**Kick-off: single-phase changeover solid state relay**

Builders of ovens and packaging machines switch one AC line between two heater banks all day, and their contactors wear out. They need a panel relay without moving parts. With no control signal the line must feed the first output; with a signal, the second. The two must not overlap during a changeover, which may take 150 ms.

- **Line:** 24 to 480 V networks, ±10 %, 50 or 60 Hz, with resistive loads up to 20 A. The customer fuses the line.
- **Control:** 4.5 to 29 V DC, drawing at most 25 mA. The fitter must see whether the signal is present.
- **Mounting:** flat, earthed aluminium heat sinks with two M4 threads at 47.6 mm centres, kept at 70 °C or below. A failed unit must come off without both screws being taken out.
- **Room:** 64 x 50 mm on the sink, 32 mm high with cables on. The sinks' rail clips allow 120 g for the relay.
- **Cables:** ring or fork lugs. Load: M4, up to 10 mm wide and 1 mm thick, tightened to 1.2 N m, cable pull 100 N. Control: M3, up to 6 mm wide and 0.8 mm thick, 0.5 N m, 50 N.
- **Insulation:** 5 mm of air between load terminals with lugs fitted; 2,500 V for one minute from load to control and to the sink.
- **Surroundings:** locked cabinets with damp, dust and vibration. Housing material to UL 94 V-0.

We plan 50,000 a year at a factory cost of €12 or less.

We have our own electronics assembly, soldering, resin filling and electrical test. Regular suppliers cover die casting, plastics moulding, sheet metal, extrusion, machining, presswork, turned parts, plating, labels, cable sets and springs, and distributors supply components and fasteners.

The designer's answer:

**Where 27 watts can go**

The heaters draw 20 A, so I design for 25 A, the next common rating. A 480 V network running 10 % high has a crest of 480 x 1.1 x 1.414 = 747 V. An 800 V switch leaves almost nothing for surges, so the power parts must block 1200 V.

Each output needs a switch that conducts both ways. Pairs of thyristors stand surges well, but two outputs would need four power packages and four gate drives. Bare chips on ceramic would be compact, but they need a chip-mounting line that we don't have. The €12 aim settles it: two bought 40 A, 1200 V triacs in insulated packages, one per output. Only one carries load at a time. At about 1.08 V drop it loses 1.08 x 25 = 27 W.

That heat needs a short way down, so both triacs lie flat, side by side, soldered to a metal baseplate. Aluminium 2 mm thick costs about 1 K under a 15.2 x 20.8 mm tab (27 W x 0.002 m / (160 W/m K x 316 mm²)). Copper would save half of that and add about 29 g: 4.65 cm³ x 6.2 g/cm³. The relay comes to 109 g with aluminium, so copper would bring it to 138 g against the 120 g allowed. Solder doesn't wet bare aluminium, so the plate is nickel plated.

The control circuit could lie beside the triacs. With its legs, a triac is 29 mm long. Inside 1.2 mm walls at the full 64 x 50 mm, that leaves about 47.6 x 32.5 = 1,550 mm², before the room for a mounting screw comes off. I need about 1,800 mm² with parts on both faces, so the board goes above the triacs. Their bodies end 6.5 mm above the sink and the board starts at 8.4 mm. Taller parts underneath go where there is no triac body: the 2.6 mm high transistor sits between the two.

**Changing over without overlap**

The resting output must conduct with no control power, so its triac takes gate drive from the line through a small MOSFET whose gate capacitor charges slowly. A control signal empties that capacitor through a coupler, and fires the other triac through zero-crossing couplers after a short delay. When the signal goes, the capacitor's charging time gives the gap. I estimate up to 115 ms on a 24 V line, still to be tested. A current limiter at the input feeds the couplers and a red lamp, and should hold the draw between 11 and 18 mA.

**Five terminals round two screws**

A 10 mm lug needs a flat seat. A plate 13.5 mm wide with two edges bent square keeps 13.5 - 2 x 1.45 = 10.6 mm flat. Three such plates in a row with 5 mm gaps take 50.5 mm, more than the whole width allowed. Turned a quarter, at 11.5 mm each, they would fit, but a row at the end covers the mounting screw. So the outputs stand at the corners, 27.4 mm apart, and the common sits 17.2 mm further in. That leaves 5.7 mm of air from common to output. The two control terminals take the other end, with plates of 10.6 x 9 mm.

Lugs could spoil that gap. A bare 10 mm lug led from the common out between the outputs would leave only 13.7 - 6.75 - 5 = 2 mm. So a wall crosses the case midway between common and outputs, up to 28 mm, and stops a lug 8 mm from its screw. A common lug with a 5.6 mm barrel that leans on the wall still has 5.8 mm of air over the top.

The wall can't keep the output lugs from turning towards each other. Their plates therefore go on with the bent edges up, 2.2 mm above the seat, and the lugs can only point over their own end. If both lean inwards as far as the edges let them, barrels that end 16 mm from the hole stay 8 mm apart. The common plate has its edges down, so its cable can leave sideways.

Both ends of the case have a U notch, 12.4 mm wide at the foot, for the mounting screws and driver. The baseplate has a round 4.6 mm hole at the load end and an open slot at the control end, so the relay slides out from under one slackened screw.

**Posts that hold in resin**

Damp and vibration call for filling the case with resin. Once it is there, it can also hold the terminals, and no moulded lid is needed. Each terminal is a turned brass post, 8 mm in diameter for M4 and 6 mm for M3, with a knurl and a groove below the resin surface. The load knurl is 4.4 mm long. Tightening to 1.2 N m puts 1.2 / 0.004 = 300 N on 111 mm² of resin, or 2.7 MPa; the control posts see 1.6 MPa. A 100 N pull acts 8.3 mm above the foot of the groove. There the section is 7 mm outside and 4 mm inside, and the stress is 830 / 30.1 = 28 MPa even if the resin above gives no help. The control post reaches 38 MPa at 50 N. Both are low for C360 brass, which even when soft yields at about 120 MPa. The threaded holes are blind, which keeps resin out from below.

The plates press onto knurled collars on the posts, so they can't turn. The collar is 0.7 mm high and the plate 0.8 mm thick, so the washer clamps the plate and not the collar. Bought screws with captive spring and plain washers lift the washers clear for a fork lug. Six turns raise the M4 screw 4.2 mm and leave 4 mm of thread engaged.

Board copper 0.07 mm thick and 7.2 mm wide would carry 25 A at 50 A/mm². Copper strip links 1 mm thick do it at 3.5 A/mm², or 5.4 A/mm² at their 4.6 mm wide ends. One link joins the common to both triacs; the two output links are the same part, one turned over.

**Shapes for 50,000 a year**

The baseplate, links and plates repay press dies. The baseplate's locating pegs are half-sheared in the same die, and its underside is ground flat. The posts come off an automatic lathe, from bar of their finished diameter. The case is PBT-GF30 V0, moulded with a straight pull, so it is open above and below, with 1.2 mm walls, 0.5° of draft and no undercuts. The window under its cross wall is no wider than the foot opening, so the lower half of the mould can form it. The resin is a filled, flame-retardant black epoxy. The warning sticker is die cut. Triacs, lamp, lamp spacer and screws are bought.

**Build it open, then bury it**

1. Press the load posts into their links, then solder links, posts and the lamp on its spacer to the board.
2. Reflow the triacs onto the baseplate. A peg in each tab's hole and another at its flank, against which a jig holds it, stop it drifting on the solder.
3. Lower the board over the triac legs in a height jig and solder it. Wash, inspect and test while every side is open.
4. Lower the case over the board and seal it to the baseplate. Its foot opening is 40.9 x 53.9 mm and the board 40 x 52 mm.
5. Pour resin to 16.8 mm with the threads masked. It flows under the cross wall, whose window ends at 14 mm. A 2.5 mm hole in the board lets air out. The resin climbs about 1 mm, still below the 18 mm rim and the lamp's seat at 18.1 mm.
6. Press on the plates, those of the outputs with their edges up, now that resin backs the posts. Fit the screws, test the insulation and apply the sticker.

**Against the memo**

- Room: to be checked once the cover is drawn. Without it, 58.0 x 45.1 mm with the sticker; 28.0 mm high, or 28.1 mm with a 1 mm lug and 28.4 mm over a 5.6 mm barrel (22.8 + 5.6).
- Mass: 109 g without the cover, to be weighed with it.
- Mounting and exchange: met, 47.6 mm centres with one open slot.
- Lugs: met. The flats are 10.6 and 7.7 mm wide; with the thickest lugs about 7 mm of M4 and over 5 mm of M3 thread engage.
- Torque and cable pull: to be tested. The brass holds by the stresses above, but the resin's grip on the posts is unproven.
- Air gap: met. The plates stand 5.7 mm apart, and the cross wall and the upturned edges keep at least 5.8 mm between the lugs. The fitting instructions show the common cable led out sideways, clear of the control terminals. A rule alone won't stop a common lug turned towards a control lug: the screws are 28.4 mm apart, so lugs that reach 16 and 12 mm from them would all but touch. The cover must close that route.
- 20 A with the sink at 70 °C: to be tested. At 25 A, with the base at 75 °C and an estimated 1.5 K/W, the chip reaches 75 + 27 x 1.5 = 116 °C, against a limit of 125 °C.
- No overlap in a changeover: missed if a surge above about 950 V strikes during it, otherwise to be tested.
- Line range, control range and current, changeover within 150 ms, and 2,500 V: to be tested.
- Visible signal: met by the lamp, whose top stands 5.3 mm above the rim.
- Housing to V-0: not shown yet. The rating holds for a thickness, and the case's skirt round the baseplate is only 0.8 mm thick. The PBT must be listed V-0 at that, and the resin, which closes the top, at its own thickness.
- Switching all day, damp, dust and vibration: to be tested. Nothing moves and resin covers the circuit, but each heating and cooling strains the solder between triac and aluminium, so its life in load cycles has to be established before release.
- Cost: not costed. Suppliers' prices and our assembly times must be added up against the €12 before release. Packaged triacs, pressed parts, one output link for both sides and the missing lid serve it; the cover takes some of that back.

I accept some weaknesses. The relay leaks some milliamperes, so it is no isolator. For work on the heaters, the installation data calls for a lockable disconnector ahead of it. It can't switch off DC and breaks no fault, so the line needs a semiconductor fuse. A surge above about 950 V fires the open triac for the rest of that half cycle, and both loads are then live. In a changeover that is an overlap of up to 10 ms, so release waits for the buyer's word on whether it is tolerable. The resting output closes at any point of the wave. A potted unit can't be repaired. The terminals are bare, so protection against touch is missed: before release the load terminals need a clip-on V-0 cover that keeps fingers off and lets the common cable out only sideways. How it grips a case without undercuts has to be worked out, and how it clears the driver, with less than 1 mm between the notch and the output plates. It is not in the model yet, and has 3.9 mm above the screws, 3.6 mm above a 5.6 mm barrel, and 11 g to fit into. The round mounting hole leaves only 1.7 mm of metal to the baseplate's end, less than its thickness, so the die needs care there.

design.py (build123d, millimetres) builds the pieces and their assembly, and ends with product, the parts list, where each made piece names the folder of its shop programs. Its other words: bodies: what moves as one, the first standing still; joins: how the copies of a body hold; joints: a tree, each at 0 in the pose drawn; holds_by: the pair that keeps a setting, or hand, or load; stops: copies that meet at the end of a range; order: each copy with the way it comes from, and how far; show: about six seconds of the product at work; stands: false if it is held, hung or bolted down; mounted: what a wall, door or bench holds; comes_out: pulls right out; in_place: wound, tied or threaded where it sits; yearly: how many are made in a year; spec: the ratings, loads, sizes and flows of such a product; tools: tool points with their payload.

FILE: design.py
"""Single-phase changeover solid state relay: 25 A, 24 to 480 V AC, control 3 to 32 V DC."""
from math import radians, tan

from build123d import *


ON_FLOOR = (Align.CENTER, Align.CENTER, Align.MIN)

# Baseplate: mates with a heat sink as module SSR
BASE_L, BASE_T = 55.6, 2
BASE_W, BASE_R = 42.6, 1  # inside the skirt of the case
MOUNT_PITCH, MOUNT_D, SLOT_MOUTH_R = 47.6, 4.6, 0.4

# Case, sized at its foot
CASE_W, CASE_L, CASE_TOP, CASE_R = 44.7, 57.7, 18, 0.6
CASE_FOOT = 0.3  # the baseplate stands proud, so that it alone bears on the sink
WALL, DRAFT, INNER_R, ROOT_R = 1.2, 0.5, 0.4, 0.3
NOTCH_W, NOTCH_Y = 12.4, 23.5
BASE_PLAY = 0.2  # a side
SEAT_W = 0.7  # sealing land on the baseplate, which passes over the soldered board

# Circuit board: a jig sets its height while the triac legs are soldered, and they carry it until the resin cures
BOARD_W, BOARD_L, BOARD_T, BOARD_R, BOARD_Z = 40, 52, 1.2, 1, 8.4
BOARD_NOTCH_W = 15.8
VENT_D, VENT_AT = 2.5, (13, -4)  # lets the air out as the resin rises
LEG_SLOT, LED_HOLE, SPIGOT_PLAY = (2.6, 1), 0.9, 0.3
BOARD_TOP = BOARD_Z + BOARD_T

# The board's parts (package, x, y, turn), and the room that each package and its solder take in the resin
PARTS_ABOVE = {"D1": ("SOD-123", 17.4, -19.3, -90), "R1": ("0805", 15, -16, 90), "R2": ("0805", 6.7, -14.4, 90),
               "Q3": ("SOT-89", 10.2, -11.7, 90), "Q4": ("SOT-23", 11.4, -16.4, 0), "R5": ("0603", 12.9, -7.8, 0),
               "U1": ("DIP-6", -14.8, -9.2, 90), "U3": ("DIP-6", -5.9, -9.2, 90), "U2": ("DIP-4", 2.9, -9.2, 90),
               "R3": ("0603", -14, -16, 0), "R15": ("0603", -7.5, -15.8, 180), "R4": ("0603", -0.7, -13.3, -90),
               "Q6": ("SOT-23", -10.75, -17, 90), "R16": ("0603", -16.3, -17, -90), "D10": ("SOD-323", -18.1, -17, -90),
               "C4": ("C0603", -16.8, -20.5, -90), "R17": ("0603", 16.3, -7.8, 0),
               "R6": ("2010", -14.8, 2.4, 180), "D6": ("SMA", -14.8, -1.6, 0), "D7": ("SMA", -5.9, -1.6, 0),
               "R8": ("2010", -4.4, 13.2, 0), "R9": ("2010", 4.4, 13.2, 180)}
PARTS_BELOW = {"C1": ("1812", -7.4, 14.5, 0), "C5": ("1812", -2.5, 9.4, -90), "C2": ("1812", 7.4, 14.5, 180), "C6": ("1812", 2.5, 9.4, -90),
               "R7": ("0805", -6.55, 5.2, 90), "R10": ("1206", 12, 3.4, 90), "R11": ("0805", 5, 5.4, 180),
               "D3": ("ABS", 7.9, 0.6, 90), "Q5": ("DPAK", 0.3, -10.5, -90), "D8": ("SMA", -8.1, -12.6, 180), "D9": ("SMA", -15.3, -12.6, 180),
               "R12": ("2010", -8.4, -9.1, 180), "R13": ("2010", -15, -9.1, 180), "D4": ("SOD-323", -17.3, -4.6, 90),
               "R14": ("0603", -14.8, -5.65, 0), "D5": ("SOD-323", -11.6, -5.65, 180), "C3": ("C0805", -8.9, -3.35, 90)}
PACKAGES = {"0603": (2.5, 1, 0.6), "0805": (2.9, 1.4, 0.8), "1206": (4.1, 1.8, 1.2), "2010": (5.9, 2.7, 1.5), "1812": (5.5, 3.4, 2.1),
            "SOD-123": (4.2, 1.9, 1.7), "SOD-323": (2.7, 1.4, 1.2), "SMA": (6.5, 3, 2.5), "ABS": (7, 5.1, 1.5),
            "C0603": (2.5, 1, 1), "C0805": (2.9, 1.5, 1.4), "SOT-23": (3.4, 3, 1.3), "SOT-89": (5.2, 4.6, 1.7), "DPAK": (11.8, 6.8, 2.6),
            "DIP-4": (11, 5.1, 4.2), "DIP-6": (11, 8.5, 4.2)}

# Terminals: 1 normally open, 2 common, 3 normally closed, 4 plus, 5 minus
OUTPUT_X, OUTPUT_Y, COMMON_Y = 13.7, 20.8, 3.6
CONTROL_X, CONTROL_Y = 12.3, -22
LOAD_AT = [(-OUTPUT_X, OUTPUT_Y), (0, COMMON_Y), (OUTPUT_X, OUTPUT_Y)]
CONTROL_AT = [(CONTROL_X, CONTROL_Y), (-CONTROL_X, CONTROL_Y)]
POST_TOP, POST_CHAMFER, DRILL_POINT = 22, 0.2, 140
SPIGOT_END = BOARD_Z - 0.6
KEY_DOWN, KEY_W, KEY_DEPTH = 6, 1, 0.5  # groove, with a knurl below it, that locks a post in the resin
PLATE_T, PLATE_BEND_R, WASHER_T = 0.8, 0.65, 0.5
PLATE_TOP = POST_TOP + PLATE_T
COLLAR_H = PLATE_T - 0.1  # knurled collar in the plate, low enough for the screw to clamp the plate on the post
KNURL_GRIP = 0.1  # of the collars in the plates and the spigots in the links

# Cross wall of the case, which keeps the common's lug and the outputs' apart; the resin's fillet along it is not drawn
CROSS_Y, CROSS_T = (OUTPUT_Y + COMMON_Y) / 2, 1.6  # thickness at its foot
CROSS_TOP, CROSS_WINDOW = 28, 14  # the window under it passes over the soldered board

# Power links of copper strip
LINK_T, LINK_W, LINK_BAR_W, LINK_WEB = 1, 8, 7.2, 1
EAR_X, EAR_R = (side / 2 + LINK_WEB for side in LEG_SLOT)

# Terminals for M4 and M3 ring or fork lugs, with tightening torque (N m) and cable pull (N)
LOAD = dict(thread=4, pitch=0.7, screw_l=10, neck_d=3.5, head_d=7, head_h=2.6, cross=5, cross_w=1,
            washer_d=8, washer_bore=3.7, spring_d=7, spring_t=1.2,
            plate_w=13.5, plate_l=11.5, plate_h=3, collar_d=5.6,
            post_d=8, post_foot=BOARD_TOP + LINK_T, spigot_d=5, tapped=10, drilled=11.2, torque=1.2, pull=100)
CONTROL = dict(thread=3, pitch=0.5, screw_l=8, neck_d=2.6, head_d=5.5, head_h=2, cross=4, cross_w=0.8,
               washer_d=6, washer_bore=2.8, spring_d=5.6, spring_t=1,
               plate_w=10.6, plate_l=9, plate_h=2.8, collar_d=4.5,
               post_d=6, post_foot=BOARD_TOP, spigot_d=3, tapped=7.6, drilled=8.6, torque=0.5, pull=50)
SPLIT_W, SPLIT_SLANT = 0.25, 15
RECESS_SLOPE, DIMPLE_D = 30, 0.8
OPEN_TURNS, OUT_TURNS = 6, 13  # backed off but still in its thread, for a fork lug; right out, for a ring lug

# Triacs in insulated TOP-3 packages, lying on the baseplate with staggered legs bent up
TRIAC_X, TRIAC_Y = 12, 5.5
TRIAC_W, TRIAC_L, TRIAC_BODY_L, TRIAC_T = 15.2, 20.8, 12.6, 4.5
TAB_T, TAB_HOLE, TAB_HOLE_Y, TAB_CORNER = 1.5, 4.1, -16.2, 3
LEG_W, LEG_T, LEG_Z, LEG_H, LEG_R, LEG_PITCH = 1.3, 0.6, 2.8, 9.8, 0.6, 5.45
LEGS = [(LEG_PITCH, 3), (0, 8), (-LEG_PITCH, 3)]  # main terminal 1, main terminal 2, gate
TRIAC_AT = [(-TRIAC_X, TRIAC_Y), (TRIAC_X, TRIAC_Y)]
MT1_AT, MT2_AT, GATE_AT = ([(x + dx, y + dy) for x, y in TRIAC_AT] for dx, dy in LEGS)

# Half-sheared pegs in the baseplate: one stands in each tab's hole, and the reflow jig holds the triac's flank against another
PEG_H, PEG_PLAY, STOP_D, STOP_Y = 0.8, 0.2, 2.5, 3.5
PEGS = [([(x, y + TAB_HOLE_Y) for x, y in TRIAC_AT], TAB_HOLE - PEG_PLAY),
        ([(side * (TRIAC_X - (TRIAC_W + STOP_D) / 2), STOP_Y) for side in (-1, 1)], STOP_D)]

# Indicator: a 3 mm LED on long leads
SPACER_D, SPACER_H, SPACER_CUP_D = 4.6, 8.5, 3.9  # height to the floor of the cup
LED_AT, LED_Z = (15, -10.8), BOARD_TOP + SPACER_H
LED_D, LED_H, LED_FLANGE_D, LED_FLANGE_T, LED_LEAD, LED_PITCH = 3, 5.2, 3.8, 1, 0.5, 2.54
LED_LEADS = [(LED_AT[0] + side * LED_PITCH / 2, LED_AT[1]) for side in (1, -1)]  # cathode, anode

# The board's soldered holes, beside the slots for the triac legs
LOAD_HOLE, CONTROL_HOLE = (size["spigot_d"] + SPIGOT_PLAY for size in (LOAD, CONTROL))
SOLDERED_HOLES = [(LOAD_AT, LOAD_HOLE), (CONTROL_AT, CONTROL_HOLE), (LED_LEADS, LED_HOLE)]

# Potting, which climbs the wall, the posts and the LED in a fillet
RESIN_TOP, RESIN_FILM = 16.8, 0.2
MENISCUS = 1  # one height everywhere, so the cup of the LED's spacer stays bare

# Warning sticker
STICKER_AF, STICKER_T, STICKER_R, STICKER_Y, STICKER_Z = 17, 0.1, 0.5, 4.7, 9.2


def outline(width, length, notch_w, corner_r):
    """A rectangle with a U notch in each end."""
    with BuildSketch() as sketch:
        RectangleRounded(width, length, corner_r)
        for end in (1, -1):
            with Locations((0, end * length / 2)):
                SlotCenterToCenter(length - 2 * NOTCH_Y, notch_w, rotation=90, mode=Mode.SUBTRACT)
    return sketch.sketch


def case_form(inset, bottom, top, corner_r=INNER_R):
    """The case's drafted shape between two heights, set in from its outside."""
    inset -= (bottom - CASE_FOOT) * tan(radians(DRAFT))
    with BuildPart() as form:
        with BuildSketch(Plane.XY.offset(bottom)):
            RectangleRounded(CASE_W - 2 * inset, CASE_L - 2 * inset, corner_r)
        extrude(amount=top - bottom, taper=-DRAFT)
        with BuildSketch(Plane.XY.offset(bottom)):
            with GridLocations(0, CASE_L, 1, 2):
                SlotCenterToCenter(CASE_L - 2 * NOTCH_Y, NOTCH_W + 2 * inset, rotation=90)
        extrude(amount=top - bottom, taper=DRAFT, mode=Mode.SUBTRACT)
    return form.part


def case_room(top):
    """The hollow of the case, from the baseplate up to a height."""
    with BuildPart() as room:
        add(case_form(WALL, BASE_T, top))
        with BuildSketch(Plane.XY.offset(BASE_T)):  # sealing land
            Rectangle(CASE_W, CASE_L)
            RectangleRounded(CASE_W - 2 * (WALL + SEAT_W), CASE_L - 2 * (WALL + SEAT_W), INNER_R, mode=Mode.SUBTRACT)
        extrude(amount=WALL, mode=Mode.SUBTRACT)
        fillet([edge for edge in room.edges().filter_by_position(Axis.Z, BASE_T + WALL, BASE_T + WALL + ROOT_R)
                if max(abs(edge.center().X) - CASE_W / 2, abs(edge.center().Y) - CASE_L / 2) > -WALL - ROOT_R], ROOT_R)
    return room.part


def cross_wall():
    """The case's wall between the common and the outputs, with the window under it."""
    foot = BASE_T + WALL
    with BuildPart() as wall:
        with BuildSketch(Plane.XY.offset(foot)), Locations((0, CROSS_Y)):
            Rectangle(CASE_W - WALL, CROSS_T)  # its ends run into the side walls
        extrude(amount=CROSS_TOP - foot, taper=DRAFT)
        with BuildSketch(Plane.XY.offset(foot)), Locations((0, CROSS_Y)):
            Rectangle(CASE_W - 2 * (WALL + SEAT_W), 2 * CROSS_T)
        extrude(amount=CROSS_WINDOW - foot, taper=DRAFT, mode=Mode.SUBTRACT)
    return wall.part


def make_case():
    with BuildPart() as case:
        add(case_form(0, CASE_FOOT, CASE_TOP, CASE_R))
        add(case_room(CASE_TOP), mode=Mode.SUBTRACT)
        add(cross_wall())
        with BuildSketch(Plane.XY.offset(BASE_T)):  # step for the baseplate
            RectangleRounded(BASE_W + 2 * BASE_PLAY, BASE_L + 2 * BASE_PLAY, BASE_R)
        extrude(amount=-BASE_T, taper=-DRAFT, mode=Mode.SUBTRACT)
    return case.part


def base_blank():
    with BuildPart() as base:
        with BuildSketch() as sketch:
            RectangleRounded(BASE_W, BASE_L, BASE_R)
            with Locations((0, -BASE_L / 2)):
                SlotCenterToCenter(BASE_L - MOUNT_PITCH, MOUNT_D, rotation=90, mode=Mode.SUBTRACT)
            fillet(sketch.vertices().group_by(Axis.Y)[0].filter_by_position(Axis.X, -MOUNT_D, MOUNT_D), SLOT_MOUTH_R)
            with Locations((0, MOUNT_PITCH / 2)):
                Circle(MOUNT_D / 2, mode=Mode.SUBTRACT)  # round hole at the load end
        extrude(amount=BASE_T)
    return base.part


def make_baseplate():
    with BuildPart() as base:
        add(base_blank())
        for places, d in PEGS:
            with Locations(*at(places, BASE_T)):
                Cylinder(d / 2, PEG_H, align=ON_FLOOR)
            with Locations(*places):
                Cylinder(d / 2, PEG_H, align=ON_FLOOR, mode=Mode.SUBTRACT)
    return base.part


def soldered_holes():
    with BuildSketch() as sketch:
        for places, d in SOLDERED_HOLES:
            with Locations(*places):
                Circle(d / 2)
        with Locations(*MT1_AT, *MT2_AT, *GATE_AT):
            SlotOverall(*LEG_SLOT)
    return sketch.sketch


def make_board():
    with BuildPart() as board:
        with BuildSketch():
            add(outline(BOARD_W, BOARD_L, BOARD_NOTCH_W, BOARD_R))
            add(soldered_holes(), mode=Mode.SUBTRACT)
            with Locations(VENT_AT):
                Circle(VENT_D / 2, mode=Mode.SUBTRACT)
        extrude(amount=BOARD_T)
    return board.part


def link(blank, legs):
    """A link with its post at the origin and a slot for each leg."""
    with BuildPart() as part:
        with BuildSketch():
            add(blank)
            Circle((LOAD["spigot_d"] - KNURL_GRIP) / 2, mode=Mode.SUBTRACT)
            with Locations(*legs):
                SlotOverall(*LEG_SLOT, mode=Mode.SUBTRACT)
        extrude(amount=LINK_T)
    return part.part


def make_common_link():
    """From the common post to main terminal 1 of both triacs."""
    (left, y), (right, _) = legs = [(x, y - COMMON_Y) for x, y in MT1_AT]
    foot, neck, top = -LINK_W / 2, LINK_BAR_W - LINK_W / 2, y + EAR_R
    with BuildSketch() as blank:
        Polygon((left - EAR_X + LINK_BAR_W, foot), (right + EAR_X, foot), (right + EAR_X, top), (right - EAR_X, top), (right - EAR_X, neck),
                (LINK_W / 2, neck), (left + EAR_X, top), (left - EAR_X, top), (left - EAR_X, neck), align=None)
        fillet(blank.vertices(), EAR_R)
    return link(blank.sketch, legs)


def make_output_link():
    """From an output post to main terminal 2 of its triac; the second copy is turned over."""
    leg = (OUTPUT_X - TRIAC_X, MT2_AT[0][1] - OUTPUT_Y)
    with BuildSketch() as blank:
        Circle(LINK_W / 2)
        with Locations(leg):
            SlotOverall(2 * EAR_X, 2 * EAR_R)
        make_hull()
    return link(blank.sketch, [leg])


def post(size):  # the knurls are drawn plain
    """A terminal post, its contact face on z = 0; the blind thread keeps the resin out."""
    r, spigot_r, collar_r = size["post_d"] / 2, size["spigot_d"] / 2, size["collar_d"] / 2
    thread_r, drill_r = size["thread"] / 2, (size["thread"] - size["pitch"]) / 2
    shoulder, end = size["post_foot"] - POST_TOP, SPIGOT_END - POST_TOP
    point = size["drilled"] + drill_r / tan(radians(DRILL_POINT / 2))
    with BuildPart() as part:
        with BuildSketch(Plane.XZ) as section:
            Polygon((0, end), (spigot_r, end), (spigot_r, shoulder), (r, shoulder), (r, 0), (collar_r, 0), (collar_r, COLLAR_H), (thread_r, COLLAR_H),
                    (thread_r, -size["tapped"]), (drill_r, -size["tapped"]), (drill_r, -size["drilled"]), (0, -point), align=None)
            chamfer(section.vertices().group_by(Axis.X)[-1].sort_by(Axis.Y)[-1], POST_CHAMFER)
            with Locations((r, -KEY_DOWN - KEY_W / 2)):
                Rectangle(2 * KEY_DEPTH, KEY_W, mode=Mode.SUBTRACT)
        revolve(axis=Axis.Z)
    return part.part


def make_load_post():
    return post(LOAD)


def make_control_post():
    return post(CONTROL)


def plate(size):
    """A terminal plate with two edges bent down, its underside on z = 0."""
    with BuildPart() as part:
        with BuildSketch(Plane.XZ) as section:
            with Locations((0, PLATE_T)):
                Rectangle(size["plate_w"], size["plate_h"], align=(Align.CENTER, Align.MAX))
            Rectangle(size["plate_w"] - 2 * PLATE_T, size["plate_h"], align=(Align.CENTER, Align.MAX), mode=Mode.SUBTRACT)
            fillet(section.vertices().group_by(Axis.Y)[1], PLATE_BEND_R)
            fillet(section.vertices().group_by(Axis.Y)[-1], PLATE_BEND_R + PLATE_T)
        extrude(amount=size["plate_l"] / 2, both=True)
        Hole((size["collar_d"] - KNURL_GRIP) / 2)
    return part.part


def make_load_plate():
    return plate(LOAD)


def make_control_plate():
    return plate(CONTROL)


def neck_l(size):
    return WASHER_T + 2 * size["spring_t"]


def make_screw(size):
    """Cross-recess pan head screw, JIS B 1188: the thread is rolled after the washers go on, and keeps them on the neck."""
    r, h, shank_r, length = size["head_d"] / 2, size["head_h"], size["thread"] / 2, size["screw_l"]
    neck_r, neck = size["neck_d"] / 2, neck_l(size)
    with BuildPart() as screw:
        with BuildSketch(Plane.XZ) as section:
            with BuildLine():
                Polyline((0, h), (0, -length), (shank_r, -length), (shank_r, -neck), (neck_r, -neck), (neck_r, 0), (r, 0), (r, 0.7 * h))
                TangentArc((0, h), (r, 0.7 * h), tangent=(1, 0))
            make_face()
            fillet(section.vertices().group_by(Axis.X)[-1].sort_by(Axis.Y)[-1], 0.4 * h)
            chamfer(section.vertices().group_by(Axis.Y)[0].sort_by(Axis.X)[-1], size["pitch"] / 2)
        revolve(axis=Axis.Z)
        depth = 0.8 * h
        for plane in (Plane.XZ, Plane.YZ):
            with BuildSketch(plane), Locations((0, h - depth / 2)):
                Trapezoid(size["cross"], depth, 90 - RECESS_SLOPE, rotation=180)
            extrude(amount=size["cross_w"] / 2, both=True, mode=Mode.SUBTRACT)
        with BuildSketch(Plane.XY.offset(h)):
            RegularPolygon(0.4 * size["cross"], 4)
        extrude(amount=-depth, taper=RECESS_SLOPE / 2, mode=Mode.SUBTRACT)
        with Locations((-0.45 * r, -0.45 * r, 0.9 * h)):  # the dimple of a metric thread
            Sphere(DIMPLE_D / 2, mode=Mode.SUBTRACT)
    return screw.part


def make_washer(size):
    """The screw's captive plain washer."""
    with BuildPart() as washer:
        Cylinder(size["washer_d"] / 2, WASHER_T, align=ON_FLOOR)
        Hole(size["washer_bore"] / 2)
    return washer.part


def make_spring_washer(size):
    """The screw's captive split spring washer, pressed flat; free, it stands twice as high."""
    with BuildPart() as washer:
        Cylinder(size["spring_d"] / 2, size["spring_t"], align=ON_FLOOR)
        fillet(washer.edges().filter_by(GeomType.CIRCLE), size["spring_t"] / 5)
        Hole(size["washer_bore"] / 2)
        with Locations(Location((size["spring_d"] / 2, 0, size["spring_t"] / 2), (SPLIT_SLANT, 0, 0))):
            Box(size["spring_d"] / 2, SPLIT_W, 2 * size["spring_t"], mode=Mode.SUBTRACT)
    return washer.part


def make_triac():
    with BuildPart() as triac:
        with BuildSketch() as tab:
            Rectangle(TRIAC_W, TRIAC_L, align=(Align.CENTER, Align.MAX))
            chamfer(tab.vertices().group_by(Axis.Y)[0], TAB_CORNER)
            with Locations((0, TAB_HOLE_Y)):
                Circle(TAB_HOLE / 2, mode=Mode.SUBTRACT)
        extrude(amount=TAB_T)
        Box(TRIAC_W, TRIAC_BODY_L, TRIAC_T, align=(Align.CENTER, Align.MAX, Align.MIN))
        for x, y in LEGS:
            inner, outer = y - LEG_T / 2, y + LEG_T / 2
            with BuildSketch(Plane.YZ.offset(x)) as leg:
                Polygon((0, LEG_Z), (outer, LEG_Z), (outer, LEG_H), (inner, LEG_H), (inner, LEG_Z + LEG_T), (0, LEG_Z + LEG_T), align=None)
                fillet(leg.vertices().sort_by_distance((inner, LEG_Z + LEG_T))[0], LEG_R)
                fillet(leg.vertices().sort_by_distance((outer, LEG_Z))[0], LEG_R + LEG_T)
            extrude(amount=LEG_W / 2, both=True)
    return triac.part


def make_led():
    with BuildPart() as led:
        Cylinder(LED_FLANGE_D / 2, LED_FLANGE_T, align=ON_FLOOR)
        Cylinder(LED_D / 2, LED_H - LED_D / 2, align=ON_FLOOR)
        with Locations((0, 0, LED_H - LED_D / 2)):
            Sphere(LED_D / 2)
        with BuildSketch(), GridLocations(LED_PITCH, 0, 2, 1):
            Rectangle(LED_LEAD, LED_LEAD)
        extrude(amount=SPIGOT_END - LED_Z)
    return led.part


def make_led_spacer():
    with BuildPart() as spacer:
        Cylinder(SPACER_D / 2, SPACER_H + LED_FLANGE_T, align=ON_FLOOR)
        with Locations((0, 0, SPACER_H)):
            Cylinder(SPACER_CUP_D / 2, LED_FLANGE_T, align=ON_FLOOR, mode=Mode.SUBTRACT)
        with GridLocations(LED_PITCH, 0, 2, 1):
            Hole(LED_HOLE / 2)
    return spacer.part


def make_sticker():
    with BuildPart() as sticker:
        with BuildSketch() as sketch:
            RegularPolygon(STICKER_AF / 2, 6, major_radius=False, rotation=30)
            fillet(sketch.vertices(), STICKER_R)
        extrude(amount=STICKER_T)
    return sticker.part


def at(places, z, turn=0):
    return [Location((x, y, z), (0, 0, turn)) for x, y in places]


BOARD_PLACE = Location((0, 0, BOARD_Z))
LED_PLACE, SPACER_PLACE = Location((*LED_AT, LED_Z)), Location((*LED_AT, BOARD_TOP))
COMMON_LINK_PLACE = Location((0, COMMON_Y, BOARD_TOP))
OUTPUT_LINK_PLACES = [Location((*LOAD_AT[0], BOARD_TOP)), Location((*LOAD_AT[2], BOARD_TOP + LINK_T), (0, 180, 0))]
# the output plates are turned over, so that their edges point the lugs over the end of the case
LOAD_PLATE_PLACES = [Location((*LOAD_AT[0], PLATE_TOP), (180, 0, 0)), Location((*LOAD_AT[1], POST_TOP)),
                     Location((*LOAD_AT[2], PLATE_TOP), (180, 0, 0))]


def parts_room():
    with BuildPart() as room:
        for parts, z, side in ((PARTS_ABOVE, BOARD_T, Align.MIN), (PARTS_BELOW, 0, Align.MAX)):
            for package, x, y, turn in parts.values():
                with Locations(*at([(x, y)], z, turn)):
                    Box(*PACKAGES[package], align=(Align.CENTER, Align.CENTER, side))
    return room.part


def meniscus(d):
    """The resin that climbs a round piece."""
    r = d / 2 + RESIN_FILM
    with BuildPart() as collar:
        with BuildSketch(Plane.XZ):
            Rectangle(r + MENISCUS, MENISCUS, align=Align.MIN)
            with Locations((r + MENISCUS, MENISCUS)):
                Circle(MENISCUS, mode=Mode.SUBTRACT)
        revolve(axis=Axis.Z)
    return collar.part


def make_potting():
    with BuildPart() as air:
        add(case_form(WALL + RESIN_FILM, RESIN_TOP, CASE_TOP + MENISCUS, MENISCUS + RESIN_FILM))
        fillet(air.edges().group_by(Axis.Z)[0], MENISCUS)
    collars = [(LOAD_AT, meniscus(LOAD["post_d"])), (CONTROL_AT, meniscus(CONTROL["post_d"])), ([LED_AT], meniscus(SPACER_D))]
    buried = [([Location()], make_baseplate()), (at(TRIAC_AT, BASE_T), make_triac()), ([BOARD_PLACE], make_board()), ([BOARD_PLACE], parts_room()),
              ([LED_PLACE], make_led()), ([COMMON_LINK_PLACE], make_common_link()), (OUTPUT_LINK_PLACES, make_output_link()),
              (at(LOAD_AT, POST_TOP), make_load_post()), (at(CONTROL_AT, POST_TOP), make_control_post()), ([Location()], cross_wall())]
    with BuildPart() as resin:
        add(case_room(RESIN_TOP + MENISCUS))
        add(air.part, mode=Mode.SUBTRACT)
        for places, collar in collars:
            with Locations(*at(places, RESIN_TOP)):
                add(collar)
        for places, piece in buried:
            with Locations(*places):
                add(piece, mode=Mode.SUBTRACT)
        with Locations(SPACER_PLACE):
            Cylinder(SPACER_D / 2, SPACER_H, align=ON_FLOOR, mode=Mode.SUBTRACT)
        with BuildSketch(Plane.XY.offset(BOARD_Z)):  # the holes in board and links are full of solder
            add(soldered_holes())
        extrude(amount=BOARD_T, mode=Mode.SUBTRACT)
        with BuildSketch(Plane.XY.offset(BOARD_TOP)), Locations(*MT1_AT, *MT2_AT):
            SlotOverall(*LEG_SLOT)
        extrude(amount=LINK_T, mode=Mode.SUBTRACT)
    return resin.solids().sort_by(SortBy.VOLUME)[-1]  # the masked threads stay empty


def head_z(size):
    return PLATE_TOP + WASHER_T + size["spring_t"]


if __name__ == "__main__":
    triac, output_link = make_triac(), make_output_link()
    load_post, control_post = make_load_post(), make_control_post()
    load_plate, control_plate = make_load_plate(), make_control_plate()
    load_washer, control_washer = make_washer(LOAD), make_washer(CONTROL)
    load_spring, control_spring = make_spring_washer(LOAD), make_spring_washer(CONTROL)
    load_screw, control_screw = make_screw(LOAD), make_screw(CONTROL)
    sticker_x = -CASE_W / 2 - (STICKER_Z - CASE_FOOT) * tan(radians(DRAFT))
    assembly = Compound(children=[
        Location() * make_baseplate(),  # Baseplate-1
        Location() * make_case(),  # Case-1
        *[place * triac for place in at(TRIAC_AT, BASE_T)],  # Triac
        BOARD_PLACE * make_board(),  # Board-1
        COMMON_LINK_PLACE * make_common_link(),  # Common link-1
        *[place * output_link for place in OUTPUT_LINK_PLACES],  # Output link
        *[place * load_post for place in at(LOAD_AT, POST_TOP)],  # Load post
        *[place * control_post for place in at(CONTROL_AT, POST_TOP)],  # Control post
        SPACER_PLACE * make_led_spacer(),  # LED spacer-1
        LED_PLACE * make_led(),  # LED-1
        Location() * make_potting(),  # Potting-1
        *[place * load_plate for place in LOAD_PLATE_PLACES],  # Load terminal plate
        *[place * control_plate for place in at(CONTROL_AT, POST_TOP)],  # Control terminal plate
        *[place * load_washer for place in at(LOAD_AT, PLATE_TOP)],  # Load washer
        *[place * control_washer for place in at(CONTROL_AT, PLATE_TOP)],  # Control washer
        *[place * load_spring for place in at(LOAD_AT, PLATE_TOP + WASHER_T, -120)],  # Load spring washer
        *[place * control_spring for place in at(CONTROL_AT, PLATE_TOP + WASHER_T, -105)],  # Control spring washer
        *[place * load_screw for place in at(LOAD_AT, head_z(LOAD))],  # Load screw
        *[place * control_screw for place in at(CONTROL_AT, head_z(CONTROL))],  # Control screw
        Location((sticker_x, STICKER_Y, STICKER_Z), (0, -90 - DRAFT, 0)) * make_sticker(),  # Sticker-1
    ])

# Terminal number, kind, copy, place and sizes
TERMINALS = [(n + 1, "Load", n + 1, xy, LOAD) for n, xy in enumerate(LOAD_AT)]
TERMINALS += [(n + 4, "Control", n + 1, xy, CONTROL) for n, xy in enumerate(CONTROL_AT)]
LINKS = {"Load post-1": "Output link-1", "Load post-2": "Common link-1", "Load post-3": "Output link-2"}


def each(piece):
    """That piece's copy at all five terminals."""
    return [f"{kind} {piece}-{k}" for _, kind, k, _, _ in TERMINALS]


def screw_set(kind, k):
    """A screw and its captive washers."""
    return [f"{kind} {piece}-{k}" for piece in ("screw", "spring washer", "washer")]


def lower(*copies):
    return {"put": list(copies), "from": [0, 0, 1], "travel": 25}


product = {
    "name": "Single-phase changeover solid state relay, 25 A",
    "yearly": 50000,
    "pieces": {
        "Baseplate": {"folder": "baseplate", "material": "aluminium 3003-H14", "finish": "nickel"},
        "Case": {"folder": "case", "material": "PBT-GF30 V0", "finish": "black plastic"},
        "Board": {"folder": "board", "material": "FR4", "finish": "green plastic"},
        "Common link": {"folder": "common_link", "material": "copper ETP", "finish": "tin"},
        "Output link": {"folder": "output_link", "material": "copper ETP", "finish": "tin"},
        "Potting": {"folder": "potting", "material": "cast epoxy", "finish": "black plastic"},  # a filled, flame-retardant grade
        "Sticker": {"folder": "sticker", "material": "polyester film", "finish": "white plastic"},
        "Triac": {"bought": "triac BTA41-1200BW, 40 A 1200 V, insulated TOP-3", "finish": "black plastic", "grams": 4.5},
        "LED": {"bought": "red LED, 3 mm, long leads, 2 V 20 mA", "finish": "#e0281e plastic", "grams": 0.15},
        "LED spacer": {"bought": f"spacer for a 3 mm LED, cupped, {SPACER_D} x {SPACER_H}, nylon", "material": "PA6", "finish": "black plastic"},
    },
    "bodies": {"relay": ["Baseplate-1"], **{f"screw {n}": screw_set(kind, k) for n, kind, k, _, _ in TERMINALS}},
    "joins": [
        # soft solder: the insulated tabs are reflowed onto the nickel; the legs are soldered, washed and inspected before the case goes on
        *[[f"Triac-{k}", other, "solder"] for k in (1, 2) for other in ("Baseplate-1", "Board-1", "Common link-1", f"Output link-{k}")],
        *[[copy, "Board-1", "solder"] for copy in ["Common link-1", "Output link-1", "Output link-2", "LED-1", *each("post")]],
        *[[post, link, how] for post, link in LINKS.items() for how in ("press", "solder")],
        # the plates are pressed square onto the knurled collars once the resin has cured
        *[[plate, post, "press"] for plate, post in zip(each("terminal plate"), each("post"))],
        ["Case-1", "Baseplate-1", "glue"], ["Sticker-1", "Case-1", "glue"],  # a sealing bead; the sticker's own adhesive
        # the resin bonds to all that it buries as it cures, with no separate glue
        *[["Potting-1", copy, "glue"] for copy in ["Case-1", "Baseplate-1", "Board-1", "Triac-1", "Triac-2", "LED spacer-1", "LED-1", *each("post")]],
    ],
    "joints": [{"name": f"terminal {n}", "type": "screw", "on": "relay", "moves": f"screw {n}", "at": [*xy, POST_TOP], "axis": [0, 0, 1],
                "pitch": size["pitch"], "range": [0, 360 * OUT_TURNS], "comes_out": True,
                "holds_by": [f"{kind} terminal plate-{k}", f"{kind} washer-{k}"]} for n, kind, k, xy, size in TERMINALS],
    "stops": [{"joint": f"terminal {n}", "at": 0, "between": [f"{kind} washer-{k}", f"{kind} terminal plate-{k}"]} for n, kind, k, _, _ in TERMINALS],
    "order": [
        *[{"group": f"post and link {n}", "steps": [{"put": [link]}, lower(post)]} for n, (post, link) in enumerate(LINKS.items(), 1)],
        {"group": "circuit", "steps": [{"put": ["Board-1"]}, *[lower(f"@post and link {n}") for n in (1, 2, 3)],
                                       lower("Control post-1", "Control post-2"), lower("LED spacer-1"), lower("LED-1")]},
        {"put": ["Baseplate-1"]}, lower("Triac-1", "Triac-2"), lower("@circuit"), lower("Case-1"), {"put": ["Potting-1"], "in_place": "poured"},
        lower(*each("terminal plate")), *[lower(*screw_set(kind, k)) for _, kind, k, _, _ in TERMINALS],
        {"put": ["Sticker-1"], "from": [-1, 0, 0], "travel": 10},
    ],
    "show": [{"move": {f"terminal {n}": 360 * OPEN_TURNS for n, *_ in TERMINALS}, "seconds": 2},
             {"move": {f"terminal {n}": 0 for n, *_ in TERMINALS}, "seconds": 2},
             {"light": True, "seconds": 2}],
    # heat sink, paste, mounting screws (which earth the base), line fuse and cabinet belong to the installation
    "stands": False, "mounted": ["Baseplate-1"],
    "spec": {"size": [58, 45, 28], "grams": 109, "mates": [["Baseplate-1", "module SSR"]],
             "loads": [*[{"joint": f"terminal {n}", "newton_metres": size["torque"]} for n, _, _, _, size in TERMINALS],
                       *[{"on": f"{kind} post-{k}", "newtons": size["pull"], "way": [1, 0, 0], "at": [*xy, POST_TOP]} for _, kind, k, xy, size in TERMINALS]],
             "swap": {"pull": [0, 0, 1], "grip": "Case-1", "release": "two M4 mounting screws", "live": False, "tools": True},
             # bil_kv holds from the load side to the input and to the base
             # volts is the load side's; input and LED run on an isolated 3 to 32 V DC; ka holds only behind a semiconductor fuse
             "volts": 480, "amps": 25, "hz": 50, "ka": 1, "bil_kv": 4, "watts_lost": 27, "cooling": "heat sink", "ip": 0},
}
for kind, size in (("Load", LOAD), ("Control", CONTROL)):
    thread = {"d": size["thread"], "pitch": size["pitch"]}
    unit = {"bought": f"pan head screw M{size['thread']}x{size['screw_l']}, cross recess, with captive spring washer and small plain washer, JIS B 1188",
            "material": "steel", "finish": "nickel"}
    product["pieces"] |= {
        f"{kind} post": {"folder": f"{kind.lower()}_post", "material": "brass C360", "finish": "brass",
                         "threads": [{**thread, "male": False, "from": [0, 0, COLLAR_H], "to": [0, 0, -size["tapped"]]}]},
        f"{kind} terminal plate": {"folder": f"{kind.lower()}_plate", "material": "brass C260", "finish": "nickel"},
        f"{kind} screw": {**unit, "threads": [{**thread, "male": True, "from": [0, 0, -neck_l(size)], "to": [0, 0, -size["screw_l"]]}]},
        f"{kind} washer": unit,
        f"{kind} spring washer": {**unit, "material": "spring steel"},
    }
